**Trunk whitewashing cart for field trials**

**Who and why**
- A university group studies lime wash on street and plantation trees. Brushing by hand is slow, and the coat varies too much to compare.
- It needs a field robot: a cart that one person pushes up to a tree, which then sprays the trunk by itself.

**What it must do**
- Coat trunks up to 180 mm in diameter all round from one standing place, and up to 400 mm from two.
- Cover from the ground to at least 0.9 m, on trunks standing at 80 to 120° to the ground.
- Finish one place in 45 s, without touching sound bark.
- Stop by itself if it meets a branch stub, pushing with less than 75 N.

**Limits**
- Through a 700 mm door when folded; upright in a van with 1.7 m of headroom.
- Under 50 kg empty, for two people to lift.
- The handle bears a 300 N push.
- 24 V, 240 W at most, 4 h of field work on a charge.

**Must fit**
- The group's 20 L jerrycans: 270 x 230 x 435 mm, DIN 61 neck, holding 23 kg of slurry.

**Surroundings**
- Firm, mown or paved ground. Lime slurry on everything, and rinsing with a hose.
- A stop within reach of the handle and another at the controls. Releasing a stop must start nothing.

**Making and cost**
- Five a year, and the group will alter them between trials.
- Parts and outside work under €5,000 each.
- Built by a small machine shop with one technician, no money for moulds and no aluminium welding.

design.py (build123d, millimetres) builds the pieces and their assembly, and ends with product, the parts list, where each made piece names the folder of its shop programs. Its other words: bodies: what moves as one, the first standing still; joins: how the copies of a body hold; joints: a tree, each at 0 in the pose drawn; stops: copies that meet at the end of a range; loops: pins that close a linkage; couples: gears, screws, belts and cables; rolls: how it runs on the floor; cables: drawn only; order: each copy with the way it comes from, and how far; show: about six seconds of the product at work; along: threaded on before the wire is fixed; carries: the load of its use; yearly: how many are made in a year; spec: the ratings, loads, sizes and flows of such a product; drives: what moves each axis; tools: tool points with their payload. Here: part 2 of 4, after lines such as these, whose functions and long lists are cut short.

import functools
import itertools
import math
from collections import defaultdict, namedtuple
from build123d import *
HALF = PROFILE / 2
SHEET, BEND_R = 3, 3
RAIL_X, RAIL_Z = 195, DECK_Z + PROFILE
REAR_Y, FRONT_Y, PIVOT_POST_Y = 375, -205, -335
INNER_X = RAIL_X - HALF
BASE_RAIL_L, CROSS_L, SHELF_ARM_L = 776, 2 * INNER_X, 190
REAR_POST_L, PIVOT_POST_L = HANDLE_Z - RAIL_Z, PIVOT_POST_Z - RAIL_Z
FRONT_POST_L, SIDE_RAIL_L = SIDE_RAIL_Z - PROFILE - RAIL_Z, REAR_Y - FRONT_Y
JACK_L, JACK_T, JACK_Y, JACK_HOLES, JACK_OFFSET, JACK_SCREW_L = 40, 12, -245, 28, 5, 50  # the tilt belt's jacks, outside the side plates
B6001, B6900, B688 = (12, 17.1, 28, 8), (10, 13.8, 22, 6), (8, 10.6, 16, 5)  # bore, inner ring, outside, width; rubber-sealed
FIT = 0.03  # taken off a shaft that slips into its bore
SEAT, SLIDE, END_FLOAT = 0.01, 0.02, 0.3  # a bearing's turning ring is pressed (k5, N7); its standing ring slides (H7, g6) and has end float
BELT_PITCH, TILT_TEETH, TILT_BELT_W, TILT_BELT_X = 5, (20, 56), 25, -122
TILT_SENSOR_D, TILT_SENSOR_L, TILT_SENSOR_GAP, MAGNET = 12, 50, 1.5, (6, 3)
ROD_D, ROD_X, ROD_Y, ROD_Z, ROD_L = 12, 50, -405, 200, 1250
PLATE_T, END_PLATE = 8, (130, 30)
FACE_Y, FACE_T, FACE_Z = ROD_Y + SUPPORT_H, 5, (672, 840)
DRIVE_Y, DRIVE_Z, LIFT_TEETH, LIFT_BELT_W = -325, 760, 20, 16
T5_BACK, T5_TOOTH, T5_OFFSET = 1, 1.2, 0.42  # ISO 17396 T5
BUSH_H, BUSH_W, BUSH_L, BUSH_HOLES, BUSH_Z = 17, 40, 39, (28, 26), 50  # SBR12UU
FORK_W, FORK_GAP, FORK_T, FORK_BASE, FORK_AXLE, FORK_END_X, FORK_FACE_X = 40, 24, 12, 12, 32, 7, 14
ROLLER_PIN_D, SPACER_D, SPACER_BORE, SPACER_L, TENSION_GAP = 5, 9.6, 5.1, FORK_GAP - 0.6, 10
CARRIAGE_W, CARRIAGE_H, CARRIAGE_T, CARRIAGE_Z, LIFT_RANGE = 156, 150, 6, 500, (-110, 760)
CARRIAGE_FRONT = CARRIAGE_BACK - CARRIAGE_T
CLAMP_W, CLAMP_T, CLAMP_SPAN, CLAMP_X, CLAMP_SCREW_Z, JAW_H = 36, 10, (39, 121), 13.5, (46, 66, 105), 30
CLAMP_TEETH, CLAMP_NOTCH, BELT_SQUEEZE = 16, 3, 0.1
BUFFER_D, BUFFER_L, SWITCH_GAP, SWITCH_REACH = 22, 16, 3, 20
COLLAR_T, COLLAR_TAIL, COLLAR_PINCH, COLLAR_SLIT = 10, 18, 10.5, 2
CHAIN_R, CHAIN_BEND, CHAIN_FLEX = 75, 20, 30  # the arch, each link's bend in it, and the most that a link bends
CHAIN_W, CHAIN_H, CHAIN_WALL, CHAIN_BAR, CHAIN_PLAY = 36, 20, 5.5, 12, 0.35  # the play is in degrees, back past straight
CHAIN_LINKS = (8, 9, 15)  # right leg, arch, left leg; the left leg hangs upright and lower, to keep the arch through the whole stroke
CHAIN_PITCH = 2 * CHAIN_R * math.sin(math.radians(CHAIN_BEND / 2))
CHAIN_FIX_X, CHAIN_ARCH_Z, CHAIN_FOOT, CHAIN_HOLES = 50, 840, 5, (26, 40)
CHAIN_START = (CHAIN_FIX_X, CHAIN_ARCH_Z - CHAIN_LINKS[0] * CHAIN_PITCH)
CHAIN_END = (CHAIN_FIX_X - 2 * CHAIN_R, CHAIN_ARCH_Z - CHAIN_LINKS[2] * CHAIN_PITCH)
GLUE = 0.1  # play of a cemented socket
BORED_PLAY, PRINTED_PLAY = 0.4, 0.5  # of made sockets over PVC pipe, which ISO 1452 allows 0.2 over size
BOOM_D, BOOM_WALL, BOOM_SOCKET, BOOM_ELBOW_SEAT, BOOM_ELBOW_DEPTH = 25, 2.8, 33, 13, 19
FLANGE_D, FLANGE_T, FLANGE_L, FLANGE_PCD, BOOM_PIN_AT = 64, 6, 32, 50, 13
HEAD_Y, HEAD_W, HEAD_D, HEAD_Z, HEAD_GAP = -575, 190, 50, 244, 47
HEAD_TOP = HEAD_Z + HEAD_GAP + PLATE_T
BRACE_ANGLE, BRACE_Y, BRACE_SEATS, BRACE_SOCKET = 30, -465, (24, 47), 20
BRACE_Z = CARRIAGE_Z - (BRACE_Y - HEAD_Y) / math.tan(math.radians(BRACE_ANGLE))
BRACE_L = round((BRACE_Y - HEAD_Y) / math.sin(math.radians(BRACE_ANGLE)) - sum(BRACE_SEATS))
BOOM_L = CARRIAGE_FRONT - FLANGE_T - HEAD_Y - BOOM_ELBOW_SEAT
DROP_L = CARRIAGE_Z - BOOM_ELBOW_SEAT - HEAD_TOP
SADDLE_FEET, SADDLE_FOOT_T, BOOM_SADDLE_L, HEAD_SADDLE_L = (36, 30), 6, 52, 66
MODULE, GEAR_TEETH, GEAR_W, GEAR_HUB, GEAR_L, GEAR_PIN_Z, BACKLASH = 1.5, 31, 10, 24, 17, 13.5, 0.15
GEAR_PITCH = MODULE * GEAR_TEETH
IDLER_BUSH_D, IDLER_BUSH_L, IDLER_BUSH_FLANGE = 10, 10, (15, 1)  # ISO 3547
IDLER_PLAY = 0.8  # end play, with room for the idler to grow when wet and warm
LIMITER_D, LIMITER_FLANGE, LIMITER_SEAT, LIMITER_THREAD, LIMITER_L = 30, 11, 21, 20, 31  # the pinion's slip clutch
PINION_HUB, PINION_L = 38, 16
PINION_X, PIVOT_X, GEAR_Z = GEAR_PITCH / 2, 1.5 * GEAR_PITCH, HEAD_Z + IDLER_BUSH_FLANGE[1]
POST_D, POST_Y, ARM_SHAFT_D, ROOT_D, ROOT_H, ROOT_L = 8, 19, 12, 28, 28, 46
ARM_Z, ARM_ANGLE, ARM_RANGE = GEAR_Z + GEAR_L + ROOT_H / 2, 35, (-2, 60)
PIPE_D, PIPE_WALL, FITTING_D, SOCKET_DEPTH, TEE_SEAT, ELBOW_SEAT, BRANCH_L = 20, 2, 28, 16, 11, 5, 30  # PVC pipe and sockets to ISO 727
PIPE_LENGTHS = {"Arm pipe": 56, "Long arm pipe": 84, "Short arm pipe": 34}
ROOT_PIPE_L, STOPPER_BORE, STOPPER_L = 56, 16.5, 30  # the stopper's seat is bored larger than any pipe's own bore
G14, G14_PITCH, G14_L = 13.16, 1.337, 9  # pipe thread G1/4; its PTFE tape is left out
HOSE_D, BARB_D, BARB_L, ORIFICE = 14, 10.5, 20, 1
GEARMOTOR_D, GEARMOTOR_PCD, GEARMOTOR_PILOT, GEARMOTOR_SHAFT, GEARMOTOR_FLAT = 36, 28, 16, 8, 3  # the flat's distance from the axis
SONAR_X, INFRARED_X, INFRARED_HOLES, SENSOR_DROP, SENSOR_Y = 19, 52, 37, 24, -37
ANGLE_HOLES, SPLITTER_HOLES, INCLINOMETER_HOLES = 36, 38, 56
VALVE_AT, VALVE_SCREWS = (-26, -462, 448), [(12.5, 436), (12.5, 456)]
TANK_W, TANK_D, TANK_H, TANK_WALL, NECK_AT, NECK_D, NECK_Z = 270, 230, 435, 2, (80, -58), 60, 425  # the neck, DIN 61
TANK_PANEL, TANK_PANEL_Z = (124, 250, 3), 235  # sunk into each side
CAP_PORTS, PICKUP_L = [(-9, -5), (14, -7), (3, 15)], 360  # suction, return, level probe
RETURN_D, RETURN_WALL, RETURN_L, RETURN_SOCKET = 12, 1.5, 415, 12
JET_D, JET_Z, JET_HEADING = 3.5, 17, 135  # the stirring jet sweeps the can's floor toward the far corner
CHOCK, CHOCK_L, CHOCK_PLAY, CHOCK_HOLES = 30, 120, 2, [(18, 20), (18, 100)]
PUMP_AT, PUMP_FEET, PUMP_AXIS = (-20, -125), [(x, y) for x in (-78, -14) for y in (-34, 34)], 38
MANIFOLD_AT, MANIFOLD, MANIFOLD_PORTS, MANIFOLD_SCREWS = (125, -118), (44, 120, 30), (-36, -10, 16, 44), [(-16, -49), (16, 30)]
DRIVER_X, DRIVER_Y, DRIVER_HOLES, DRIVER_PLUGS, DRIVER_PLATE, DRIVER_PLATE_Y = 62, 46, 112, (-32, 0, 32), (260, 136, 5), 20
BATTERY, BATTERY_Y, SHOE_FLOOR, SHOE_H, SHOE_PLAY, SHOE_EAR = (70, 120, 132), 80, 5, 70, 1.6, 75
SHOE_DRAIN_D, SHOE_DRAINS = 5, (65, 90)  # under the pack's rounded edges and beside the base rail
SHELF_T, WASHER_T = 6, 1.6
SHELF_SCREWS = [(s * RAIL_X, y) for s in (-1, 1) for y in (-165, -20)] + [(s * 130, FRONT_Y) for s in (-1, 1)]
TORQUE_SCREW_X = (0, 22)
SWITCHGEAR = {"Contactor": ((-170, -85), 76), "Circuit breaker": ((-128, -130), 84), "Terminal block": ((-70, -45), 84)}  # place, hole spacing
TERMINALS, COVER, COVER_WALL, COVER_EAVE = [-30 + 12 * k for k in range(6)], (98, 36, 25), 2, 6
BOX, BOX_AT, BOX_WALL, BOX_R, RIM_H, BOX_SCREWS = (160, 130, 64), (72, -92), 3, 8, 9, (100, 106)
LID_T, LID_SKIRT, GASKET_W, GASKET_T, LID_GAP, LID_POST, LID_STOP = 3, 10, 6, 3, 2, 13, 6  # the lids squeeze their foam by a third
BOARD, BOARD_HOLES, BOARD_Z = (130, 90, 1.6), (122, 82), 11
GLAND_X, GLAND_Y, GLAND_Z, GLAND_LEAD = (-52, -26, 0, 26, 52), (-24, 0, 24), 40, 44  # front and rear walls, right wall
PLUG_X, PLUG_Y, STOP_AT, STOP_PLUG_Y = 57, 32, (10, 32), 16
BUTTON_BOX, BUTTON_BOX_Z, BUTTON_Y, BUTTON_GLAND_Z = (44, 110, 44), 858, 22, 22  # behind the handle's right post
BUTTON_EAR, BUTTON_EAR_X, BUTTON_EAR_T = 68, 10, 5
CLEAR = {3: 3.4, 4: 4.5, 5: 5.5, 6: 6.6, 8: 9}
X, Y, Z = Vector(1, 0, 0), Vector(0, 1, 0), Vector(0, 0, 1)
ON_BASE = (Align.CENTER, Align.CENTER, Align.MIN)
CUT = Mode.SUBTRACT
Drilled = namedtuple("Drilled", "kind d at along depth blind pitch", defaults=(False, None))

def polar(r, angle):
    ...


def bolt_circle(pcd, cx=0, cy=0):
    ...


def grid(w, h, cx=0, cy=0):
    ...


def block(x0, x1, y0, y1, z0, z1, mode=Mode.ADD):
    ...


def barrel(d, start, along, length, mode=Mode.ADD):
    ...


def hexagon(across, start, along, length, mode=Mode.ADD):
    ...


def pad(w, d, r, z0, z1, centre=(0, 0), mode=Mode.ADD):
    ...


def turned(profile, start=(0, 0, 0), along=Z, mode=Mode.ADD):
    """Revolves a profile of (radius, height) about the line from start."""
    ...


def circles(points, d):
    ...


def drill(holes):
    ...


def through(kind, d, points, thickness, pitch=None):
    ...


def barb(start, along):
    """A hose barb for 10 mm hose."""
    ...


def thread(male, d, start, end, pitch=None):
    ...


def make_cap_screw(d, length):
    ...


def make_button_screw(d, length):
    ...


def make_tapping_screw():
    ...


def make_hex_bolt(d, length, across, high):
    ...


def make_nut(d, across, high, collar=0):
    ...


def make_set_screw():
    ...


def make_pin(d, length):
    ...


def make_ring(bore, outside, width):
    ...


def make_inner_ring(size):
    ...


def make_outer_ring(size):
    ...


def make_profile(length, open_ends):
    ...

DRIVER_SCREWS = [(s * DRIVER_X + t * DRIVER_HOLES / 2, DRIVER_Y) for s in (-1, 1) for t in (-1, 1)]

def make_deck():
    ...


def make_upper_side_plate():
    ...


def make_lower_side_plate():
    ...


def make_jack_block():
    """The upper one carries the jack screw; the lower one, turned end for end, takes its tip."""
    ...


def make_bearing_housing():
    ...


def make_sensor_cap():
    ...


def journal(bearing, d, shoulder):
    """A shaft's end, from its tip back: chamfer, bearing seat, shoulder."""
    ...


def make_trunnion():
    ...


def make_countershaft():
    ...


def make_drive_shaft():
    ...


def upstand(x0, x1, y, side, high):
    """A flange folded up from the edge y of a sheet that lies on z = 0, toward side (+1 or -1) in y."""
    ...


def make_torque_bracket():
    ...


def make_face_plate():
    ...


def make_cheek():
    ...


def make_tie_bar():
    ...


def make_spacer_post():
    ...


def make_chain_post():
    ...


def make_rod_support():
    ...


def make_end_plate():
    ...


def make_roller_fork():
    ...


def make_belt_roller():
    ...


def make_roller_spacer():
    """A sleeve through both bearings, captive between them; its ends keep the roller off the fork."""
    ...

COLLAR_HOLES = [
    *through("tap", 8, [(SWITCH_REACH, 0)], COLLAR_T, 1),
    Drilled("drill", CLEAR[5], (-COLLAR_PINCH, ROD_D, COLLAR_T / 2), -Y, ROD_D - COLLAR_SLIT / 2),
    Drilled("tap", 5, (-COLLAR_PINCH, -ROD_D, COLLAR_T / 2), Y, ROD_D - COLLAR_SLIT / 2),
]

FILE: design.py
def make_limit_collar():
    """A slit clamp on the rod."""
    with BuildPart() as collar:
        with BuildSketch():
            with Locations((-COLLAR_TAIL, 0)):
                RectangleRounded(COLLAR_TAIL + SWITCH_REACH + 9, 2 * ROD_D, 3, align=(Align.MIN, Align.CENTER))
            Circle((ROD_D + 0.1) / 2, mode=CUT)
            Rectangle(COLLAR_TAIL, COLLAR_SLIT, align=(Align.MAX, Align.CENTER), mode=CUT)
        extrude(amount=COLLAR_T)
        drill(COLLAR_HOLES)
    return collar.part


def make_buffer():
    return make_ring(ROD_D + 0.5, BUFFER_D, BUFFER_L)


def make_limit_switch():
    with BuildPart() as switch:
        turned([(0, 0), (4, 0), (4, 36), (2.5, 36), (2.5, 42), (0, 42)])
    return switch.part


def make_eared_box(w, d, h, holes, hole_d, ear_t=3):
    """The case of a bought unit with a screw ear at each end in x."""
    with BuildPart() as case:
        pad(w, d, 2, 0, h)
        with BuildSketch():
            SlotCenterToCenter(holes, 2.2 * hole_d)
            circles([(s * holes / 2, 0) for s in (-1, 1)], hole_d)
        extrude(amount=ear_t)
    return case.part


def make_inclinometer():
    return make_eared_box(44, 28, 16, INCLINOMETER_HOLES, CLEAR[4])


def make_splitter():
    with BuildPart() as box:
        add(make_eared_box(28, 26, 14, SPLITTER_HOLES, CLEAR[4]))
        for x, y in grid(14, 13):
            barrel(9, (x, y, 14), Z, 6)
    return box.part


# Cable chain: a link runs along x from its pegs to its eyes, and z is the way of the pegs.
def chain_headings(lift=0):
    """Of each link; the arch rolls along the chain by half the lift."""
    return [90 + min(max(CHAIN_BEND * (k + 0.5 - CHAIN_LINKS[0] - lift / 2 / CHAIN_PITCH), 0), 180) for k in range(sum(CHAIN_LINKS))]


def chain_bends(lift=0):
    """Of each link against the one before."""
    headings = chain_headings(lift)
    return [heading - before for before, heading in zip([90] + headings, headings)]


CHAIN_PINS = list(itertools.accumulate([Vector(*polar(CHAIN_PITCH, heading)) for heading in chain_headings()], initial=Vector(*CHAIN_START)))


def chain_body(x0, x1):
    """Side walls and crossbars."""
    for s in (-1, 1):
        block(x0, x1, -CHAIN_H / 2, CHAIN_H / 2, s * (CHAIN_W / 2 - CHAIN_WALL), s * CHAIN_W / 2)
        block(x0, x1, s * (CHAIN_H / 2 - 2), s * CHAIN_H / 2, -CHAIN_W / 2, CHAIN_W / 2)


def chain_pegs():
    for s in (-1, 1):
        inner = s * (CHAIN_W / 2 - CHAIN_WALL)
        barrel(CHAIN_H, (0, 0, inner), s * Z, 2.5)
        block(0, 11, -CHAIN_H / 2, CHAIN_H / 2, inner, inner + s * 2.5)
        barrel(6, (0, 0, inner), s * Z, CHAIN_WALL - 0.2)


def chain_eyes(x):
    for s in (-1, 1):
        outer = s * CHAIN_W / 2
        barrel(CHAIN_H, (x, 0, outer), -s * Z, 2.8)
        block(x - 11, x, -CHAIN_H / 2, CHAIN_H / 2, outer, outer - s * 2.8)
        barrel(6.2, (x, 0, outer), -s * Z, 2.8, CUT)


def make_chain_link():
    with BuildPart() as link:
        chain_body(10.2, CHAIN_PITCH - 10.2)
        with Locations([(CHAIN_PITCH / 2, s * (CHAIN_H / 2 - 1)) for s in (-1, 1)]):
            Box(CHAIN_BAR, 2, CHAIN_W - 2 * CHAIN_WALL - 0.4)
        chain_pegs()
        chain_eyes(CHAIN_PITCH)
    return link.part


def chain_bracket(s):
    """The body and side foot of an end bracket, which lie toward s in x from its pin."""
    chain_body(s * 10.2, s * 18)
    block(s * 10.2, s * (CHAIN_HOLES[-1] + 8), -CHAIN_H / 2, CHAIN_H / 2, CHAIN_W / 2, CHAIN_W / 2 + CHAIN_FOOT)
    for x in CHAIN_HOLES:
        barrel(CLEAR[4], (s * x, 0, CHAIN_W / 2), Z, CHAIN_FOOT, CUT)


def make_chain_anchor():
    with BuildPart() as anchor:
        chain_bracket(-1)
        chain_eyes(0)
    return anchor.part


def make_chain_end():
    with BuildPart() as end:
        chain_bracket(1)
        chain_pegs()
    return end.part


# ---------------------------------------------------------------- carriage and boom
def make_bushing():
    """Open toward +y, where the rod's supports pass."""
    with BuildPart() as bushing:
        with BuildSketch():
            half = [(BUSH_W / 2, -BUSH_H), (BUSH_W / 2, 4), (13.5, 10.6), (10.6 * math.tan(math.radians(42)), 10.6)]
            Polygon(*half, (0, 0), *[(-x, y) for x, y in reversed(half)], align=None)
            Circle(ROD_D / 2 + 0.02, mode=CUT)
        extrude(amount=BUSH_L / 2, both=True)
        for x, z in grid(*BUSH_HOLES):
            barrel(5, (x, -BUSH_H, z), Y, 12, CUT)
    return bushing.part


BUSH_SCREWS = [p for x, z in grid(2 * ROD_X, 2 * BUSH_Z) for p in grid(*BUSH_HOLES, x, z)]
CLAMP_SCREWS = [(s * CLAMP_X, z) for z in CLAMP_SCREW_Z for s in (-1, 1)]
CHAIN_EARS = [(CHAIN_END[0], CHAIN_END[1] - below - CARRIAGE_Z) for below in CHAIN_HOLES]
INFRARED_SCREWS = [(INFRARED_X, s * INFRARED_HOLES / 2) for s in (-1, 1)]
CARRIAGE_HOLES = [
    *through("tap", 5, bolt_circle(FLANGE_PCD), CARRIAGE_T),
    *through("tap", 4, [(x, z - CARRIAGE_Z) for x, z in VALVE_SCREWS], CARRIAGE_T),
    *through("tap", 3, INFRARED_SCREWS, CARRIAGE_T),
]


def make_carriage_plate():
    with BuildPart() as plate:
        with BuildSketch():
            RectangleRounded(CARRIAGE_W, CARRIAGE_H, 6)
            with Locations(tuple(round(c - 10) for c in CHAIN_EARS[-1])):
                RectangleRounded(50, 56, 6, align=Align.MIN)  # the chain's ear
            circles(BUSH_SCREWS, CLEAR[5])
            circles(CLAMP_SCREWS[:4] + CHAIN_EARS, CLEAR[4])
        extrude(amount=CARRIAGE_T)
        drill(CARRIAGE_HOLES)
    return plate.part


CLAMP_HOLES = through("tap", 4, CLAMP_SCREWS, CLAMP_T)
CLAMP_GROOVE, CLAMP_NOTCH_DEPTH = (LIFT_BELT_W + 1, T5_BACK - BELT_SQUEEZE), T5_BACK + T5_TOOTH + 0.1
CLAMP_NOTCHES = [sum(CLAMP_SPAN) / 2 + BELT_PITCH * (k - (CLAMP_TEETH - 1) / 2) for k in range(CLAMP_TEETH)]


def make_belt_clamp():
    """Its notches take the teeth of both ends of the belt, whose back it presses on the carriage plate and on the jaw."""
    with BuildPart() as clamp:
        block(-CLAMP_W / 2, CLAMP_W / 2, *CLAMP_SPAN, 0, CLAMP_T)
        block(-CLAMP_GROOVE[0] / 2, CLAMP_GROOVE[0] / 2, *CLAMP_SPAN, CLAMP_T - CLAMP_GROOVE[1], CLAMP_T, CUT)
        with BuildSketch(Plane.XY.offset(CLAMP_T)):
            with Locations(*[(0, y) for y in CLAMP_NOTCHES]):
                SlotCenterToCenter(CLAMP_GROOVE[0], CLAMP_NOTCH)
        extrude(amount=-CLAMP_NOTCH_DEPTH, mode=CUT)
        drill(CLAMP_HOLES)
    return clamp.part


def make_belt_jaw():
    with BuildPart() as jaw:
        with BuildSketch():
            RectangleRounded(CLAMP_W + 2, JAW_H, 4)
            circles([(s * CLAMP_X, 0) for s in (-1, 1)], CLEAR[4])
        extrude(amount=FACE_T)
    return jaw.part


FLANGE_OUTSIDE = [(BOOM_SOCKET / 2 - 0.5, FLANGE_L), (BOOM_SOCKET / 2, FLANGE_L - 0.5), (BOOM_SOCKET / 2, FLANGE_T), (FLANGE_D / 2 - 0.5, FLANGE_T), (FLANGE_D / 2, FLANGE_T - 0.5), (FLANGE_D / 2, 0)]
FLANGE_SEAT_R = (BOOM_D + BORED_PLAY) / 2
FLANGE_INSIDE = [(FLANGE_SEAT_R + 0.5, FLANGE_L), (FLANGE_SEAT_R, FLANGE_L - 0.5), (FLANGE_SEAT_R, FLANGE_T), (9, FLANGE_T), (9, 0)]


def cross_hole(d, across, z):
    return Drilled("drill", d, (across / 2, 0, z), -X, across)


FLANGE_HOLES = [*through("drill", CLEAR[5], bolt_circle(FLANGE_PCD), FLANGE_T), cross_hole(4, BOOM_SOCKET, FLANGE_T + BOOM_PIN_AT)]
BOOM_PIPE_HOLES, SADDLE_PIN_HOLE = [cross_hole(4, BOOM_D, BOOM_PIN_AT)], cross_hole(4, BOOM_SOCKET, BOOM_PIN_AT)


def make_boom_flange():
    with BuildPart() as flange:
        turned(FLANGE_OUTSIDE + FLANGE_INSIDE[::-1])
        drill(FLANGE_HOLES)
    return flange.part


def make_pipe(d, wall, length, holes=()):
    with BuildPart() as pipe:
        with BuildSketch():
            Circle(d / 2)
            Circle(d / 2 - wall, mode=CUT)
        extrude(amount=length)
        drill(holes)
    return pipe.part


def make_boom_pipe():
    return make_pipe(BOOM_D, BOOM_WALL, BOOM_L, BOOM_PIPE_HOLES)


def make_drop_pipe():
    return make_pipe(BOOM_D, BOOM_WALL, DROP_L, BOOM_PIPE_HOLES)


def make_small_pipe(length):
    return make_pipe(PIPE_D, PIPE_WALL, length)


def sleeve_bore(length):
    return Drilled("drill", BOOM_D + BORED_PLAY, (0, 0, 0), Z, length)


def saddle(length, junction, angle, seat):
    """A sleeve along z with a socket for the brace, which leans by angle toward +y."""
    lean = Vector(0, *polar(1, 90 - angle))
    barrel(FITTING_D, (0, 0, junction), lean, seat + BRACE_SOCKET)
    block(-30, 30, -30, 30, -30, 0, CUT)
    barrel(BOOM_SOCKET, (0, 0, 0), Z, length)
    drill([sleeve_bore(length)])
    barrel(PIPE_D + PRINTED_PLAY, Vector(0, 0, junction) + lean * seat, lean, BRACE_SOCKET, CUT)


def make_boom_saddle():
    with BuildPart() as piece:
        saddle(BOOM_SADDLE_L, CARRIAGE_FRONT - FLANGE_L - BRACE_Y, 90 - BRACE_ANGLE, BRACE_SEATS[0])
    return piece.part


def make_head_saddle():
    with BuildPart() as piece:
        with BuildSketch():
            for corner in grid(*SADDLE_FEET)[:2]:
                SlotCenterPoint((0, 0), corner, 11)
            circles(grid(*SADDLE_FEET), CLEAR[4])
        extrude(amount=SADDLE_FOOT_T)
        saddle(HEAD_SADDLE_L, BRACE_Z - HEAD_TOP, BRACE_ANGLE, BRACE_SEATS[1])
        drill([SADDLE_PIN_HOLE])
    return piece.part


def make_fitting(sockets, branch=None, pipe=PIPE_D, wall=PIPE_WALL, outside=FITTING_D, depth=SOCKET_DEPTH):
    """A PVC fitting in the xy plane. sockets: (heading, distance of the pipe's end); branch: the heading of a G1/4 port."""
    legs = [(Vector(*polar(1, heading)), seat) for heading, seat in sockets]
    port = Vector(*polar(1, branch or 0))
    with BuildPart() as fitting:
        Sphere(outside / 2 + 0.2, rotation=(0, 0, 270))
        for k, (along, seat) in enumerate(legs):
            barrel(outside - 0.1 * k, (0, 0, 0), along, seat + depth)
        if branch is not None:
            barrel(outside - 3, (0, 0, 0), port, BRANCH_L)
        Sphere(pipe / 2 - wall + 0.3, rotation=(0, 0, 270), mode=CUT)
        for k, (along, seat) in enumerate(legs):
            barrel(pipe - 2 * wall - 0.1 * k, (0, 0, 0), along, seat, CUT)
            barrel(pipe + GLUE, along * seat, along, depth, CUT)
        if branch is not None:
            barrel(11, (0, 0, 0), port, BRANCH_L, CUT)
            barrel(G14, port * BRANCH_L, -port, G14_L + 2, CUT)
    return fitting.part


def make_tee():
    return make_fitting([(180, TEE_SEAT), (0, TEE_SEAT)], 90)


def make_elbow():
    return make_fitting([(180, ELBOW_SEAT), (45, ELBOW_SEAT)])


def make_tip_elbow():
    return make_fitting([(180, TEE_SEAT)], 90)


def make_boom_elbow():
    return make_fitting([(180, BOOM_ELBOW_SEAT), (90, BOOM_ELBOW_SEAT)], None, BOOM_D, BOOM_WALL, BOOM_SOCKET, BOOM_ELBOW_DEPTH)


def g14_stud(across, high):
    barrel(G14, (0, 0, 0), -Z, G14_L)
    hexagon(across, (0, 0, 0), Z, high)


def make_nozzle():
    with BuildPart() as nozzle:
        g14_stud(15, 6)
        turned([(0, 6), (6, 6), (6, 12), (4, 16), (0, 16)])
        turned([(0, -G14_L), (4, -G14_L), (4, 10), (ORIFICE / 2, 13), (ORIFICE / 2, 15), (2.2, 16), (0, 16)], mode=CUT)  # its swirl insert is left out
    return nozzle.part


def make_plug():
    with BuildPart() as plug:
        g14_stud(15, 4)
    return plug.part


def make_hose_barb():
    with BuildPart() as fitting:
        g14_stud(17, 6)
        barb((0, 0, 6), Z)
        barrel(7, (0, 0, -G14_L), Z, G14_L + 6 + BARB_L, CUT)
    return fitting.part


def make_hose_clip():
    with BuildPart() as clip:
        turned([(HOSE_D / 2, -3.5), (HOSE_D / 2 + 0.6, -3.5), (HOSE_D / 2 + 0.6, 3.5), (HOSE_D / 2, 3.5)])
        block(-2, 2, HOSE_D / 2 + 0.2, HOSE_D / 2 + 3, -3.5, 3.5)
    return clip.part


TEE_DROP = 16


def make_hose_tee():
    with BuildPart() as tee:
        g14_stud(17, 6)
        barrel(13, (0, 0, 6), Z, TEE_DROP - 6)
        barrel(14, (-10, 0, TEE_DROP), X, 20)
        for s in (-1, 1):
            barb((s * 10, 0, TEE_DROP), s * X)
        barrel(7, (-10 - BARB_L, 0, TEE_DROP), X, 20 + 2 * BARB_L, CUT)
        barrel(6.5, (0, 0, -G14_L), Z, G14_L + TEE_DROP, CUT)
    return tee.part


VALVE_L = 40


def make_valve_body():
    back = CARRIAGE_FRONT - VALVE_AT[1]
    with BuildPart() as valve:
        pad(26, 26, 6, -VALVE_L / 2, VALVE_L / 2)
        block(0, 10, 10, back, -14, 10)
        block(0, 46, back - 4, back, -19, 15)
        for x, z in VALVE_SCREWS:
            barrel(CLEAR[4], (x - VALVE_AT[0], back, z - VALVE_AT[2]), -Y, 4, CUT)
        barrel(7, (0, 0, -VALVE_L / 2), Z, VALVE_L, CUT)
        for s in (-1, 1):
            barrel(G14, (0, 0, s * VALVE_L / 2), -s * Z, G14_L + 2, CUT)
    return valve.part


def make_valve_coil():
    with BuildPart() as coil:
        block(-43, -13, -12, 12, -12, 12)
        fillet(coil.edges().filter_by(Axis.X), 4)
        barrel(8, (-34, 0, 12), Z, 6)
    return coil.part


# ---------------------------------------------------------------- head and arms
PIVOTS = [(s * PIVOT_X, 0) for s in (-1, 1)]
HEAD_POSTS = [*grid(2 * GEAR_PITCH, 2 * POST_Y), (PINION_X, 0)]  # the last one is the idler's axle
MOTOR_SCREWS, MOTOR_COUNTERBORE, BEARING_RELIEF = bolt_circle(GEARMOTOR_PCD, -PINION_X), (6.5, 3.5), 18
ANGLE_SCREWS = [(PIVOT_X, s * ANGLE_HOLES / 2) for s in (-1, 1)]
SPLITTER_ON_HEAD = [(-PIVOT_X, s * SPLITTER_HOLES / 2) for s in (-1, 1)]
TOP_TAPS = through("tap", 4, grid(*SADDLE_FEET), PLATE_T) + through("tap", 3, ANGLE_SCREWS, PLATE_T)
BOTTOM_TAPS = through("tap", 4, SPLITTER_ON_HEAD, PLATE_T)


def head_plate():
    """The bearing seats open toward +z."""
    pad(HEAD_W, HEAD_D, 12, 0, PLATE_T)
    r, floor = (B6900[2] + SLIDE) / 2, PLATE_T - B6900[3]
    for x, y in PIVOTS:
        turned([(0, 0), (BEARING_RELIEF / 2, 0), (BEARING_RELIEF / 2, floor), (r, floor), (r, PLATE_T - 0.4), (r + 0.4, PLATE_T), (0, PLATE_T)], (x, y, 0), mode=CUT)
    drill(through("drill", CLEAR[4], HEAD_POSTS, PLATE_T))


def make_head_top_plate():
    with BuildPart() as plate:
        head_plate()
        drill(TOP_TAPS)
    return plate.part


def make_head_bottom_plate():
    with BuildPart() as plate:
        head_plate()
        drill(BOTTOM_TAPS + through("drill", CLEAR[3], MOTOR_SCREWS, PLATE_T))
        barrel(GEARMOTOR_PILOT, (-PINION_X, 0, 0), Z, PLATE_T, CUT)
        for x, y in MOTOR_SCREWS:
            barrel(MOTOR_COUNTERBORE[0], (x, y, PLATE_T), -Z, MOTOR_COUNTERBORE[1], CUT)
    return plate.part


def gear_teeth():
    """Involute teeth on z = 0, the first on +x."""
    pitch_r = GEAR_PITCH / 2
    base, tip, root = pitch_r * math.cos(math.radians(20)), pitch_r + MODULE, pitch_r - 1.25 * MODULE
    involute = lambda r: math.degrees(math.tan(math.acos(base / r)) - math.acos(base / r))
    half = lambda r: math.degrees((math.pi * MODULE / 2 - BACKLASH) / GEAR_PITCH) + involute(pitch_r) - involute(max(r, base))
    step = 360 / GEAR_TEETH
    with BuildSketch() as outline:
        with BuildLine():
            for k in range(GEAR_TEETH):
                flank = lambda s: [polar(r, k * step + s * half(r)) for r in (base, pitch_r, tip)]
                foot = half(base) + 0.9
                Line(polar(root, k * step - foot), flank(-1)[0])
                ThreePointArc(*flank(-1))
                Line(flank(-1)[2], flank(1)[2])
                ThreePointArc(*flank(1)[::-1])
                Polyline(flank(1)[0], polar(root, k * step + foot), polar(root, (k + 1) * step - foot))
        make_face()
    extrude(outline.sketch, GEAR_W)


def make_gear(hub, length, bore, holes):
    with BuildPart() as gear:
        gear_teeth()
        turned([(0, GEAR_W), (hub / 2, GEAR_W), (hub / 2, length - 0.5), (hub / 2 - 0.5, length), (0, length)])
        barrel(bore, (0, 0, 0), Z, length, CUT)
        drill(holes)
    return gear.part


# hub, length, bore, holes. The gears run dry in lime wash, each on another material: acetal, stainless, nylon, acetal.
# The idler's nylon is PA12, which takes up little water.
ARM_GEAR = (GEAR_HUB, GEAR_L, ARM_SHAFT_D, [cross_hole(3, GEAR_HUB, GEAR_PIN_Z)])
PINION, PINION_RECESS = (PINION_HUB, PINION_L, LIMITER_SEAT, []), LIMITER_D + 1
IDLER_L = HEAD_GAP - 2 * IDLER_BUSH_FLANGE[1] - IDLER_PLAY
IDLER = (16, IDLER_L, IDLER_BUSH_D, [])


def make_arm_gear():
    return make_gear(*ARM_GEAR)


def make_pinion():
    """Its web is gripped between the slip clutch's linings."""
    with BuildPart() as gear:
        add(make_gear(*PINION))
        barrel(PINION_RECESS, (0, 0, 0), Z, LIMITER_FLANGE, CUT)
    return gear.part


def make_clutch_hub():
    r, seat, screw_r = LIMITER_D / 2, (LIMITER_SEAT - FIT) / 2, LIMITER_THREAD / 2
    with BuildPart() as hub:
        turned([(0, 0), (r, 0), (r, LIMITER_FLANGE), (seat, LIMITER_FLANGE), (seat, PINION_L - 1), (screw_r, PINION_L - 0.5), (screw_r, LIMITER_L), (0, LIMITER_L)])
        with BuildSketch():
            Circle((GEARMOTOR_SHAFT + FIT) / 2)
            with Locations((GEARMOTOR_FLAT + FIT, 0)):
                Rectangle(GEARMOTOR_SHAFT, GEARMOTOR_SHAFT, align=(Align.MIN, Align.CENTER), mode=CUT)
        extrude(amount=LIMITER_L, mode=CUT)
        barrel(4, (0, 0, LIMITER_FLANGE / 2), X, r, CUT)
    return hub.part


def make_clutch_nut():
    # the upper lining, the pressure ring and the two disc springs are drawn in one with the nut that loads them
    r = LIMITER_D / 2
    with BuildPart() as nut:
        turned([(0, 0), (r, 0), (r, 4), (r - 3, 5.5), (r, 7), (0, 7)])
        hexagon(27, (0, 0, 7), Z, 6)
        barrel(LIMITER_THREAD, (0, 0, 0), Z, 13, CUT)
    return nut.part


def make_idler_gear():
    return make_gear(*IDLER)


def make_idler_bush():
    """Its flange lies under z = 0."""
    (flange, t), r, bore = IDLER_BUSH_FLANGE, IDLER_BUSH_D / 2 + 0.02, POST_D / 2 + 0.03
    with BuildPart() as bush:
        turned([(bore, -t), (flange / 2, -t), (flange / 2, 0), (r, 0), (r, IDLER_BUSH_L - t - 0.5), (r - 0.3, IDLER_BUSH_L - t), (bore, IDLER_BUSH_L - t)])
    return bush.part


ARM_SHOULDER = (HEAD_GAP - END_FLOAT) / 2
ARM_SHAFT_END = journal(B6900, ARM_SHAFT_D - FIT, ARM_SHOULDER)
ARM_SHAFT_Z = HEAD_Z + ARM_SHOULDER
ARM_SHAFT_HOLES = [cross_hole(3, ARM_SHAFT_D, z - ARM_SHAFT_Z) for z in (GEAR_Z + GEAR_PIN_Z, ARM_Z)]


def make_arm_shaft():
    half = [(0, ARM_SHAFT_END[0][1]), *ARM_SHAFT_END]
    with BuildPart() as shaft:
        turned(half + [(r, -z) for r, z in reversed(half)])
        barrel(MAGNET[0] + GLUE, (0, 0, half[0][1]), -Z, MAGNET[1], CUT)
        drill(ARM_SHAFT_HOLES)
    return shaft.part


def make_magnet():
    with BuildPart() as magnet:
        Cylinder(MAGNET[0] / 2, MAGNET[1], align=ON_BASE)
    return magnet.part


ROOT_PINCH = (ROOT_L - 8, 15.5, 7)  # the pinch screw's place along and beside the pipe; half the lug's height
ROOT_SLIT = 5  # the lugs still stand apart when the printed socket has closed on the pipe
ROOT_HOLES = [Drilled("ream", ARM_SHAFT_D, (0, 0, ROOT_H / 2), -Z, ROOT_H), Drilled("drill", 3, (0, ROOT_D / 2, 0), -Y, ROOT_D)]


def make_arm_root():
    """The shaft stands on z, the pipe leaves along +x from a slit socket."""
    along, beside, lug = ROOT_PINCH
    with BuildPart() as root:
        Cylinder(ROOT_D / 2, ROOT_H)
        barrel(FITTING_D - 1, (0, 0, 0), X, ROOT_L)
        block(along - 6, along + 6, 8, beside + 5, -lug, lug)
        barrel(PIPE_D + PRINTED_PLAY, (TEE_SEAT, 0, 0), X, ROOT_L, CUT)
        block(TEE_SEAT, ROOT_L, 0, beside + 6, -ROOT_SLIT / 2, ROOT_SLIT / 2, CUT)
        barrel(CLEAR[4], (along, beside, -lug), Z, 2 * lug, CUT)
        for s in (-1, 1):
            barrel(8.6, (along, beside, s * lug), s * Z, 10, CUT)
        drill(ROOT_HOLES)
    return root.part


STOPPER = (STOPPER_BORE - GLUE, STOPPER_L)


def make_root_pipe():
    with BuildPart() as pipe:
        add(make_small_pipe(ROOT_PIPE_L))
        barrel(STOPPER_BORE, (0, 0, 0), Z, STOPPER_L, CUT)
    return pipe.part


def make_pipe_stopper():
    """Shuts the arm's root and backs the pipe under the clamp."""
    with BuildPart() as stopper:
        turned([(0, 0), (STOPPER[0] / 2, 0), (STOPPER[0] / 2, STOPPER[1] - 1), (STOPPER[0] / 2 - 1, STOPPER[1]), (0, STOPPER[1])])
    return stopper.part


def make_gearmotor():
    with BuildPart() as motor:
        turned([(0, 2), (GEARMOTOR_PILOT / 2 - 0.02, 2), (GEARMOTOR_PILOT / 2 - 0.02, 0), (GEARMOTOR_D / 2, 0), (GEARMOTOR_D / 2, -30), (16, -30), (16, -62), (15, -62), (15, -72), (0, -72)])
        barrel(7, (0, 14, -66), Y, 6)
        barrel(GEARMOTOR_SHAFT + 0.1, (0, 0, 2), -Z, 10, CUT)
        barrel(20, (0, 0, -8), -Z, 4, CUT)
        for x, y in bolt_circle(GEARMOTOR_PCD):
            barrel(3, (x, y, 0), -Z, 7, CUT)
    return motor.part


def make_gearmotor_shaft():
    with BuildPart() as shaft:
        barrel(GEARMOTOR_SHAFT, (0, 0, -9), Z, 35)
        barrel(19, (0, 0, -8.1), -Z, 3.8)
        block(GEARMOTOR_FLAT, 5, -4, 4, 8, 26, CUT)
    return shaft.part


# Sensor bracket: its foot lies on z = 0 under the head; x as the head's, y forward.
SENSOR_SPAN, SENSOR_BEND_Y, SENSOR_WEB, SONAR_D = (SONAR_X - 16, SONAR_X + 16), -SENSOR_Y - BEND_R - SHEET, 40, 18
SENSOR_FOOT_HOLES = [(PINION_X, 0), (GEAR_PITCH, POST_Y)]
SENSOR_FOOT = [(SENSOR_SPAN[1], SENSOR_BEND_Y), (SENSOR_SPAN[1], POST_Y + 8), (GEAR_PITCH + 8, POST_Y + 8), (GEAR_PITCH + 8, POST_Y - 6), (PINION_X + 8, -8), (SENSOR_SPAN[0], -8), (SENSOR_SPAN[0], SENSOR_BEND_Y)]


def make_sensor_bracket():
    with BuildPart() as bracket:
        with BuildSketch():
            Polygon(*SENSOR_FOOT[::-1], align=None)
            circles(SENSOR_FOOT_HOLES, CLEAR[4])
        extrude(amount=SHEET)
        upstand(*SENSOR_SPAN, SENSOR_BEND_Y, 1, SENSOR_WEB)
        barrel(SONAR_D + 0.5, (SONAR_X, -SENSOR_Y, SENSOR_DROP), -Y, SHEET, CUT)
    return bracket.part


def make_sonar():
    with BuildPart() as sensor:
        turned([(0, 11), (7, 11), (7, 12), (SONAR_D / 2, 12), (SONAR_D / 2, -28), (3.5, -28), (3.5, -34), (0, -34)])
    return sensor.part


def make_infrared():
    with BuildPart() as sensor:
        add(make_eared_box(29.5, 13, 11, INFRARED_HOLES, 3.2, 1.5))
        for s in (-1, 1):
            barrel(8, (s * 9.5, 0, 11), Z, 2.5)
    return sensor.part


def make_angle_sensor():
    return make_eared_box(26, 24, 9, ANGLE_HOLES, CLEAR[3])


# ---------------------------------------------------------------- tank and pump
def tank_shape(inset):
    w, d = TANK_W - 2 * inset, TANK_D - 2 * inset
    with BuildPart() as shape:
        pad(w, d, 46 - inset, inset, TANK_H - inset)
        fillet(shape.edges().group_by(Axis.Z)[-1], 40 - inset)
        fillet(shape.edges().group_by(Axis.Z)[0], 14 - inset)
        pad(200 + 2 * inset, 200 + 2 * inset, 40 + inset, NECK_Z - 22 - inset, TANK_H + 1, (NECK_AT[0] + 52, NECK_AT[1] - 52), CUT)
        pad(120 + 2 * inset, 110 + 2 * inset, 25 + inset, TANK_H - 42 - inset, TANK_H + 1, (-38, 0), CUT)
        barrel(NECK_D - 6 * inset, (*NECK_AT, NECK_Z - 40), Z, 40)
        for s in (-1, 1):
            with BuildSketch(Plane((s * TANK_W / 2, 0, TANK_PANEL_Z), x_dir=Y, z_dir=-s * X)):
                RectangleRounded(TANK_PANEL[0] + 2 * inset, TANK_PANEL[1] + 2 * inset, 14 + inset)
            extrude(amount=TANK_PANEL[2] + inset, mode=CUT)
    return shape.part


def make_tank():
    with BuildPart() as tank:
        add(tank_shape(0))
        add(tank_shape(TANK_WALL), mode=CUT)
        with BuildSketch(Plane((-99, 0, TANK_H - 8.5), x_dir=Y, z_dir=X)):  # the carrying handle
            SlotOverall(28, 16)
        extrude(amount=122)
    return tank.part


CAP_T = 10


def make_tank_cap():
    """z = 0 is the neck's rim. Suction and return barbs with a socket for a tube under each, a thread for the probe and a vent."""
    # its gasket, its loose screw ring and the couplings that let the barbs off for filling are drawn in one with it
    with BuildPart() as cap:
        turned([(0, 0), (NECK_D / 2, 0), (NECK_D / 2, -18), (35, -18), (35, CAP_T - 2), (33, CAP_T), (0, CAP_T)])
        barrel(25, (*CAP_PORTS[0], 0), -Z, 16)
        barrel(PIPE_D + GLUE, (*CAP_PORTS[0], 0), -Z, 16, CUT)
        barrel(RETURN_D + 4, (*CAP_PORTS[1], 0), -Z, RETURN_SOCKET)
        barrel(RETURN_D + GLUE, (*CAP_PORTS[1], 0), -Z, RETURN_SOCKET, CUT)
        for port in CAP_PORTS[:2]:
            barb((*port, CAP_T), Z)
            barrel(7, (*port, 0), Z, CAP_T + BARB_L, CUT)
        barrel(10, (*CAP_PORTS[2], 0), Z, CAP_T, CUT)
        barrel(2, (17, 10, 0), Z, CAP_T, CUT)
    return cap.part


def make_strainer():
    with BuildPart() as strainer:
        turned([((PIPE_D + GLUE) / 2, 16), (13, 16), (13, -50), (0, -50), (0, -48), (8, -48), (8, 0), ((PIPE_D + GLUE) / 2, 0)])
        block(-14, 14, -4.5, 4.5, -45, -3, CUT)  # the mesh in its four windows is left out
        block(-4.5, 4.5, -14, 14, -45, -3, CUT)
    return strainer.part


JET_HOLE = Drilled("drill", JET_D, (RETURN_D / 2, 0, JET_Z), -X, RETURN_WALL + 1)


def make_return_tube():
    return make_pipe(RETURN_D, RETURN_WALL, RETURN_L, [JET_HOLE])

def make_tube_cap():
    with BuildPart() as cap:
        barrel(RETURN_D + 4, (0, 0, -2), Z, RETURN_SOCKET + 2)
        barrel(RETURN_D + GLUE, (0, 0, 0), Z, RETURN_SOCKET, CUT)
    return cap.part


PROBE_HEAD, PROBE_SOCKET, PROBE_OUTLET = 12, 7, (20, 0, 17)


def make_level_probe():
    with BuildPart() as probe:
        turned([(0, -400), (4, -400), (4, -CAP_T), (5, -CAP_T), (5, 0), (0, 0)])
        hexagon(14, (0, 0, 0), Z, PROBE_HEAD)
        barrel(8, (0, 0, PROBE_HEAD), Z, PROBE_SOCKET)
    return probe.part


def make_probe_plug():
    """It comes off with the hoses when the can is filled."""
    reach, _, high = PROBE_OUTLET
    with BuildPart() as plug:
        barrel(11, (0, 0, 0), Z, high + 5)
        barrel(8, (0, 0, high), X, reach)
        barrel(8, (0, 0, 0), Z, PROBE_SOCKET + 1, CUT)
    return plug.part


CHOCK_DRILLED = [Drilled("drill", CLEAR[4], (u, SHEET, v), -Y, SHEET) for u, v in CHOCK_HOLES]


def make_tank_chock():
    with BuildPart() as chock:
        with BuildSketch():
            Polygon((0, 0), (CHOCK, 0), (CHOCK, SHEET), (SHEET, SHEET), (SHEET, CHOCK), (0, CHOCK), align=None)
        extrude(amount=CHOCK_L)
        drill(CHOCK_DRILLED)
    return chock.part


PUMP_HEAD_L, PUMP_HEAD_SCREWS, PUMP_PORT = 36, grid(34, 34, 0, PUMP_AXIS), (22, 38, PUMP_AXIS + 8)


def make_pump_motor():
    """It stands on z = 0; the head is bolted on at x = 0."""
    with BuildPart() as motor:
        turned([(0, -98), (20, -98), (25, -93), (25, -24), (28, -22), (28, 0), (0, 0)], (0, 0, PUMP_AXIS), X)
        block(-86, -6, -14, 14, 0, PUMP_AXIS - 18)
        with BuildSketch():
            for x in {x for x, _ in PUMP_FEET}:
                with Locations((x, 0)):
                    SlotCenterToCenter(2 * PUMP_FEET[1][1], 18, rotation=90)
            circles(PUMP_FEET, CLEAR[4])
        extrude(amount=7)
        for y, z in PUMP_HEAD_SCREWS:
            barrel(4, (0, y, z), -X, 12, CUT)
    return motor.part


def make_pump_head():
    x, y, z = PUMP_PORT
    with BuildPart() as head:
        with BuildSketch(Plane((0, 0, PUMP_AXIS), x_dir=Y, z_dir=X)):
            RectangleRounded(56, 56, 10)
        extrude(amount=PUMP_HEAD_L)
        block(PUMP_HEAD_L, 60, -13, 13, PUMP_AXIS - 16, PUMP_AXIS + 20)  # pressure switch
        for s in (-1, 1):
            barrel(20, (x, 0, z), s * Y, y)
            barb((x, s * y, z), s * Y)
            barrel(7, (x, s * 6, z), s * Y, y + BARB_L, CUT)
        for at in PUMP_HEAD_SCREWS:
            barrel(CLEAR[4], (0, *at), X, PUMP_HEAD_L, CUT)
    return head.part


GALLERY_Z = 12
MANIFOLD_HOLES = [
    Drilled("drill", 8, (0, -MANIFOLD[1] / 2, GALLERY_Z), Y, MANIFOLD[1] / 2 + MANIFOLD_PORTS[-1] + 4, True),
    Drilled("tap", G14, (0, -MANIFOLD[1] / 2, GALLERY_Z), Y, G14_L + 2, True, G14_PITCH),
    *[Drilled("tap", G14, (0, y, MANIFOLD[2]), -Z, G14_L + 2, True, G14_PITCH) for y in MANIFOLD_PORTS],
    *through("drill", CLEAR[4], MANIFOLD_SCREWS, MANIFOLD[2]),
]


def make_manifold():
    with BuildPart() as manifold:
        Box(*MANIFOLD, align=ON_BASE)
        drill(MANIFOLD_HOLES)
    return manifold.part


def make_pressure_sensor():
    with BuildPart() as sensor:
        g14_stud(19, 8)
        turned([(0, 8), (9, 8), (9, 42), (4, 46), (4, 52), (0, 52)])
        barrel(4, (0, 0, -G14_L), Z, 12, CUT)
    return sensor.part


def make_relief_valve():
    with BuildPart() as valve:
        g14_stud(19, 8)
        turned([(0, 8), (9, 8), (9, 36), (7, 40), (0, 40)])
        barb((0, 0, 40), Z)
        barrel(7, (0, 0, -G14_L), Z, G14_L + 40 + BARB_L, CUT)
    return valve.part


# ---------------------------------------------------------------- electrics
def make_driver_plate():
    with BuildPart() as plate:
        with BuildSketch():
            RectangleRounded(*DRIVER_PLATE[:2], 5)
            circles([(x, y - DRIVER_PLATE_Y) for x, y in DRIVER_SCREWS], CLEAR[4])
        extrude(amount=DRIVER_PLATE[2])
    return plate.part


def make_stepper_driver():
    with BuildPart() as driver:
        pad(DRIVER_HOLES + 9, 70, 2, 0, 4)
        pad(102, 70, 2, 4, 34)
        for x in DRIVER_PLUGS:
            barrel(16, (x, -35, 15), -Y, 8)  # screwed, sealed plugs: signals, motor with encoder and brake, supply
        for s in (-1, 1):
            barrel(CLEAR[4], (s * DRIVER_HOLES / 2, 0, 0), Z, 4, CUT)
    return driver.part


BATTERY_PLUG, BATTERY_PLUG_Y, BATTERY_POLE_PITCH = (15, 20, 16), -42, 7.2  # sealed, two poles


def make_battery():
    # the keyed plug of its two leads is drawn in one with its socket
    with BuildPart() as pack:
        Box(*BATTERY, align=ON_BASE)
        fillet(pack.edges(), 5)
        pad(*BATTERY_PLUG[:2], 2, BATTERY[2], BATTERY[2] + BATTERY_PLUG[2], (0, BATTERY_PLUG_Y))
    return pack.part


def make_battery_shoe():
    with BuildPart() as shoe:
        pad(BATTERY[0] + 7, BATTERY[1] + 7, 8, 0, SHOE_H)
        with BuildSketch():
            SlotCenterToCenter(2 * SHOE_EAR, 22, rotation=90)
            circles([(0, s * SHOE_EAR) for s in (-1, 1)], CLEAR[6])
        extrude(amount=SHOE_FLOOR)
        pad(BATTERY[0] + SHOE_PLAY, BATTERY[1] + SHOE_PLAY, 5, SHOE_FLOOR, SHOE_H, mode=CUT)
        with BuildSketch(), Locations(*grid(*SHOE_DRAINS)):
            Circle(SHOE_DRAIN_D / 2)
        extrude(amount=SHOE_FLOOR, mode=CUT)
    return shoe.part


def switchgear_screws(name):
    (x, y), spacing = SWITCHGEAR[name]
    return [(x + s * spacing / 2, y) if name == "Terminal block" else (x, y + s * spacing / 2) for s in (-1, 1)]


SHELF_HOLES = through("tap", 3, [p for name in SWITCHGEAR for p in switchgear_screws(name)] + grid(*BOX_SCREWS, *BOX_AT), SHELF_T)


def make_shelf():
    front, step, outer = FRONT_Y - HALF, FRONT_Y + HALF + 1, RAIL_X + HALF
    half = [(INNER_X - 1, front), (INNER_X - 1, step), (outer, step), (outer, FRONT_Y + HALF + SHELF_ARM_L)]
    with BuildPart() as shelf:
        with BuildSketch() as outline:
            Polygon(*half, *[(-x, y) for x, y in reversed(half)], align=None)
            fillet(outline.vertices().group_by(Axis.Y)[-1], 8)
            circles(SHELF_SCREWS + [(x, FRONT_Y) for x in TORQUE_SCREW_X], CLEAR[6])
        extrude(amount=SHELF_T)
        drill(SHELF_HOLES)
    return shelf.part


BOOT_H = 12


def boot(at):
    """A rubber boot that seals a terminal and its wire."""
    turned([(0, 0), (6.5, 0), (6.5, BOOT_H / 2), (3, BOOT_H), (0, BOOT_H)], at)


def make_contactor():
    with BuildPart() as contactor:
        add(make_eared_box(64, 40, 40, SWITCHGEAR["Contactor"][1], CLEAR[3]))
        pad(30, 40, 2, 40, 52)
        for x, y in grid(48, 20):
            boot((x, y, 40))
    return contactor.part


def make_circuit_breaker():
    with BuildPart() as breaker:
        add(make_eared_box(72, 20, 36, SWITCHGEAR["Circuit breaker"][1], CLEAR[3]))
        pad(40, 20, 2, 36, 52)
        block(-2, 10, -6, 6, 52, 62)
        for s in (-1, 1):
            boot((s * 28, 0, 36))
    return breaker.part


def make_terminal_block():
    with BuildPart() as strip:
        add(make_eared_box(74, 28, 16, SWITCHGEAR["Terminal block"][1], CLEAR[3]))
        for x in TERMINALS:
            block(x - 5, x + 5, -14, 14, 10, 16, CUT)
            for s in (-1, 1):
                barrel(7, (x, s * 7, 10), Z, 3)
    return strip.part


COVER_NOTCHES = [*[(k, -1, 5, 17.5) for k in (0, 1, 2, 4, 5)], (1, 1, 7, 17), (2, 1, 7, 17), (3, 1, 9.5, 22)]  # terminal, side, width, height


def make_terminal_cover():
    """A hood over the greased terminals; the wires leave sideways under its eaves."""
    w, d, h = COVER
    with BuildPart() as cover:
        pad(w, d, 4, 0.5, h)
        pad(w, d + 2 * COVER_EAVE, 4, h - COVER_WALL, h)
        pad(w - 2 * COVER_WALL, d - 2 * COVER_WALL, 2, 0, h - COVER_WALL, mode=CUT)
        for s in (-1, 1):
            barrel(8, (s * SWITCHGEAR["Terminal block"][1] / 2, 0, 3), Z, h - 3)
            barrel(CLEAR[3], (s * SWITCHGEAR["Terminal block"][1] / 2, 0, 3), Z, h - 3, CUT)
        for k, side, wide, high in COVER_NOTCHES:
            block(TERMINALS[k] - wide / 2, TERMINALS[k] + wide / 2, 0, side * d, 0, high, CUT)
    return cover.part


def gland_hole(thread_d, at, inward):
    return Drilled("drill", thread_d + 0.4, at, inward, BOX_WALL)


TAPPING_PILOT = 2.3
SUPPLY_HOLE = gland_hole(16, (GLAND_X[0], BOX[1] / 2, GLAND_Z), -Y)
BOX_HOLES = [
    SUPPLY_HOLE,
    *[gland_hole(12, (x, BOX[1] / 2, GLAND_Z), -Y) for x in GLAND_X[1:]],
    *[gland_hole(12, (x, -BOX[1] / 2, GLAND_Z), Y) for x in GLAND_X],
    *[gland_hole(12, (BOX[0] / 2, y, GLAND_Z), -X) for y in GLAND_Y],
]
BUTTON_BOX_HOLES = [gland_hole(12, (0, -BUTTON_BOX[1] / 2, BUTTON_GLAND_Z), Y)]
HANDLE_BUTTONS = {"Stop button": (0, BUTTON_Y), "Start button": (0, -BUTTON_Y)}


def lid_screws(size):
    return grid(size[0] - 2 * BOX_R, size[1] - 2 * BOX_R)


def box_opening(size, z=0):
    with BuildSketch(Plane.XY.offset(z)) as opening:
        Rectangle(size[0] - 2 * GASKET_W, size[1] - 2 * GASKET_W)
        circles(lid_screws(size), LID_POST)
    return opening.sketch


def sealed_case(size, holes):
    """Walls, a rim for the gasket, and at each corner a post on which the lid stops."""
    w, d, h = size
    pad(w, d, BOX_R, 0, h)
    pad(w - 2 * BOX_WALL, d - 2 * BOX_WALL, BOX_R - BOX_WALL, LID_T, h - RIM_H, mode=CUT)
    extrude(box_opening(size, h), -RIM_H, mode=CUT)
    for x, y in lid_screws(size):
        barrel(LID_STOP, (x, y, h), Z, LID_GAP)
        barrel(TAPPING_PILOT, (x, y, h + LID_GAP), -Z, 9, CUT)
    drill(holes)


def make_control_box():
    with BuildPart() as box:
        sealed_case(BOX, BOX_HOLES)
        for x, y in grid(*BOARD_HOLES):
            barrel(7, (x, y, 0), Z, BOARD_Z)
            barrel(TAPPING_PILOT, (x, y, BOARD_Z), -Z, 9.2, CUT)
        for x, y in grid(*BOX_SCREWS):
            barrel(CLEAR[3], (x, y, 0), Z, LID_T, CUT)
    return box.part


def make_button_box():
    with BuildPart() as box:
        with BuildSketch():
            with Locations((BUTTON_EAR_X, 0)):
                SlotCenterToCenter(2 * BUTTON_EAR, 22, rotation=90)
            circles([(BUTTON_EAR_X, s * BUTTON_EAR) for s in (-1, 1)], CLEAR[6])
        extrude(amount=BUTTON_EAR_T)
        sealed_case(BUTTON_BOX, BUTTON_BOX_HOLES)
    return box.part


def make_gasket(size):
    with BuildPart() as gasket:
        pad(*size[:2], BOX_R, 0, GASKET_T)
        extrude(box_opening(size), GASKET_T, mode=CUT)
        for x, y in lid_screws(size):
            barrel(LID_STOP + 0.4, (x, y, 0), Z, GASKET_T, CUT)
    return gasket.part


def make_lid(size, buttons):
    w, d = size[0] + 1, size[1] + 1
    with BuildPart() as lid:
        pad(w + 2 * BOX_WALL, d + 2 * BOX_WALL, BOX_R + 0.5 + BOX_WALL, -LID_SKIRT, LID_T)
        pad(w, d, BOX_R + 0.5, -LID_SKIRT, 0, mode=CUT)
        drill(through("drill", CLEAR[3], lid_screws(size), LID_T) + through("drill", 16.3, buttons, LID_T))
    return lid.part


def make_box_lid():
    return make_lid(BOX, [STOP_AT])


def make_button_lid():
    return make_lid(BUTTON_BOX, HANDLE_BUTTONS.values())


def make_controller_board():
    with BuildPart() as board:
        with BuildSketch():
            Rectangle(*BOARD[:2])
            circles(grid(*BOARD_HOLES), 3.2)
        extrude(amount=BOARD[2])
    return board.part


def make_gland(thread_d, across, body_d, high, bore):
    r, body = thread_d / 2, body_d / 2
    with BuildPart() as gland:
        hexagon(across, (0, 0, 0), Z, 3.5)
        turned([(0, -8), (r, -8), (r, 5.5), (body, 5.5), (body, high - 6), (r, high), (0, high)])
        barrel(bore, (0, 0, -8), Z, high + 8, CUT)
    return gland.part


def make_button(mushroom):
    with BuildPart() as button:
        top = [(9, 8), (16, 10), (16, 15), (10, 19), (0, 20)] if mushroom else [(9, 2), (6, 2), (6, 4), (0, 4)]
        turned([(0, -22), (7, -22), (7, -12), (8, -12), (8, 0), (9, 0), *top])
    return button.part


# ================================================================ the pieces
PIECES, MAKERS = {}, {}


def made(name, material, finish, maker, *sizes, **more):
    PIECES[name] = {"folder": name.lower().replace(" ", "_"), "material": material, "finish": finish, **more}
    MAKERS[name] = functools.partial(maker, *sizes)


def bought(name, what, finish, maker, *sizes, **more):
    PIECES[name] = {"bought": what, **({"finish": finish} if finish else {}), **more}
    MAKERS[name] = functools.partial(maker, *sizes)


AL, AL_SHEET, AL_PROFILE, STAINLESS, ACETAL = "aluminium 6061-T6", "aluminium 5052-H32", "aluminium 6063-T6", "stainless steel 303", "acetal (POM)"
BRIGHT, BLACK, WHITE, BLACK_PLASTIC, STEEL = "aluminium", "black anodised", "white plastic", "black plastic", "stainless steel"
PROFILES = {"Base rail": BASE_RAIL_L, "Cross rail": CROSS_L, "Rear post": REAR_POST_L, "Front post": FRONT_POST_L, "Pivot post": PIVOT_POST_L, "Side rail": SIDE_RAIL_L, "Shelf arm": SHELF_ARM_L}
OPEN_ENDED = ("Base rail", "Rear post", "Pivot post", "Side rail")  # the shelf arms are tumbled, and the others' ends are covered
SMALL_PIPES = {**PIPE_LENGTHS, "Brace pipe": BRACE_L, "Pickup tube": PICKUP_L}
for name, length in PROFILES.items():
    made(name, AL_PROFILE, BRIGHT, make_profile, length, name in OPEN_ENDED)
for name, length in SMALL_PIPES.items():
    made(name, "PVC", WHITE, make_small_pipe, length)
made("Root pipe", "PVC", WHITE, make_root_pipe)
made("Return tube", "PVC", WHITE, make_return_tube)
made("Deck", AL_SHEET, BRIGHT, make_deck)
made("Tank chock", AL_PROFILE, BRIGHT, make_tank_chock)
made("Upper side plate", AL, BLACK, make_upper_side_plate)
made("Lower side plate", AL, BLACK, make_lower_side_plate)
made("Jack block", AL, BRIGHT, make_jack_block)
made("Bearing housing", AL, BRIGHT, make_bearing_housing)
made("Sensor cap", AL_SHEET, BRIGHT, make_sensor_cap)
made("Trunnion", STAINLESS, STEEL, make_trunnion)
made("Countershaft", STAINLESS, STEEL, make_countershaft)
made("Drive shaft", STAINLESS, STEEL, make_drive_shaft)
made("Torque bracket", AL_SHEET, BRIGHT, make_torque_bracket)
made("Face plate", AL, "grey anodised", make_face_plate)
made("Cheek", AL, "grey anodised", make_cheek)
made("Tie bar", AL, BRIGHT, make_tie_bar)
made("Rod support", AL_PROFILE, BRIGHT, make_rod_support)
made("End plate", AL, BRIGHT, make_end_plate)
made("Roller fork", AL, BRIGHT, make_roller_fork)
made("Belt roller", AL, BRIGHT, make_belt_roller)
made("Roller spacer", STAINLESS, STEEL, make_roller_spacer)
made("Limit collar", AL, BRIGHT, make_limit_collar, threads=[thread(False, 8, (SWITCH_REACH, 0, 0), (SWITCH_REACH, 0, COLLAR_T), 1)])
made("Carriage plate", AL, BLACK, make_carriage_plate)
made("Chain post", STAINLESS, STEEL, make_chain_post)
made("Belt clamp", AL, BRIGHT, make_belt_clamp)
made("Belt jaw", AL, "red anodised", make_belt_jaw)
made("Boom flange", AL, BRIGHT, make_boom_flange)
made("Boom pipe", "PVC", WHITE, make_boom_pipe)
made("Drop pipe", "PVC", WHITE, make_drop_pipe)
made("Boom saddle", "PA12", WHITE, make_boom_saddle)
made("Head saddle", "PA12", WHITE, make_head_saddle)
made("Head top plate", AL, BRIGHT, make_head_top_plate)
made("Head bottom plate", AL, BRIGHT, make_head_bottom_plate)
made("Spacer post", STAINLESS, STEEL, make_spacer_post)
made("Arm gear", ACETAL, WHITE, make_arm_gear)
made("Pinion", STAINLESS, STEEL, make_pinion)
made("Idler gear", "PA12", WHITE, make_idler_gear)
made("Arm shaft", STAINLESS, STEEL, make_arm_shaft)
made("Arm root", "PA12", WHITE, make_arm_root)
made("Pipe stopper", "PVC", WHITE, make_pipe_stopper)
made("Sensor bracket", AL_SHEET, BRIGHT, make_sensor_bracket)
made("Manifold", ACETAL, BLACK_PLASTIC, make_manifold)
made("Driver plate", "phenolic laminate", "#7a4a2c plastic", make_driver_plate)
made("Battery shoe", "PA12", "#0a6fe0 plastic", make_battery_shoe)
made("Shelf", ACETAL, WHITE, make_shelf)
made("Control box", "PA12", WHITE, make_control_box)
made("Box lid", "PA12", WHITE, make_box_lid)
made("Box gasket", "foam", "black rubber", make_gasket, BOX)  # closed-cell EPDM
made("Button box", "PA12", WHITE, make_button_box)
made("Button lid", "PA12", WHITE, make_button_lid)
made("Button gasket", "foam", "black rubber", make_gasket, BUTTON_BOX)
made("Terminal cover", "PA12", BLACK_PLASTIC, make_terminal_cover)
made("Controller board", "FR4", "green", make_controller_board)

for d, lengths in {3: (10, 30), 4: (10, 12, 16, 20, 40, 45), 5: (12, 16, 20, 25), 6: (12,)}.items():
    for length in lengths:
        bought(f"Screw M{d}x{length}", f"ISO4762 M{d}x{length}", STEEL, make_cap_screw, d, length)
for d, lengths in {3: (6,), 4: (30,), 5: (16,), 6: (10, 12, 16)}.items():
    for length in lengths:
        bought(f"Button screw M{d}x{length}", f"ISO7380 M{d}x{length}", STEEL, make_button_screw, d, length)
for d, length in ((3, 24), (4, 32)):
    bought(f"Spring pin {d}x{length}", f"spring pin ISO 8752 {d} x {length}, stainless", STEEL, make_pin, d, length, material="stainless spring steel 301", grams=d - 2)
bought("Roller pin", f"ISO2338 {ROLLER_PIN_D}x{FORK_W}", STEEL, make_pin, ROLLER_PIN_D, FORK_W)
for number, size in (("6001", B6001), ("6900", B6900), ("688", B688)):
    bought(f"Inner ring {number}", f"BEARING {number}", None, make_inner_ring, size)  # the sealed kind, 2RS; balls and seals are left out
    bought(f"Outer ring {number}", f"BEARING {number}", None, make_outer_ring, size)
bought("Tapping screw", "TAPPING 2.9x9.5", None, make_tapping_screw)
bought("Set screw", "ISO4026 M4x6", None, make_set_screw)
bought("Jack screw", f"ISO4017 M6x{JACK_SCREW_L}", STEEL, make_hex_bolt, 6, JACK_SCREW_L, 10, 4)
bought("Castor bolt", "ISO4017 M8x20", None, make_hex_bolt, 8, 20, 13, 5.3)
bought("Lock nut M8", "ISO7040 M8", None, make_nut, 8, 13, 6.8, 2.4)
bought("Lock nut M4", "ISO10511 M4", None, make_nut, 4, 7, 3.2, 1.8)
bought("Nut M5", "ISO4032 M5", STEEL, make_nut, 5, 8, 4.7)
bought("Nut M6", "ISO4032 M6", STEEL, make_nut, 6, 10, 5.2)
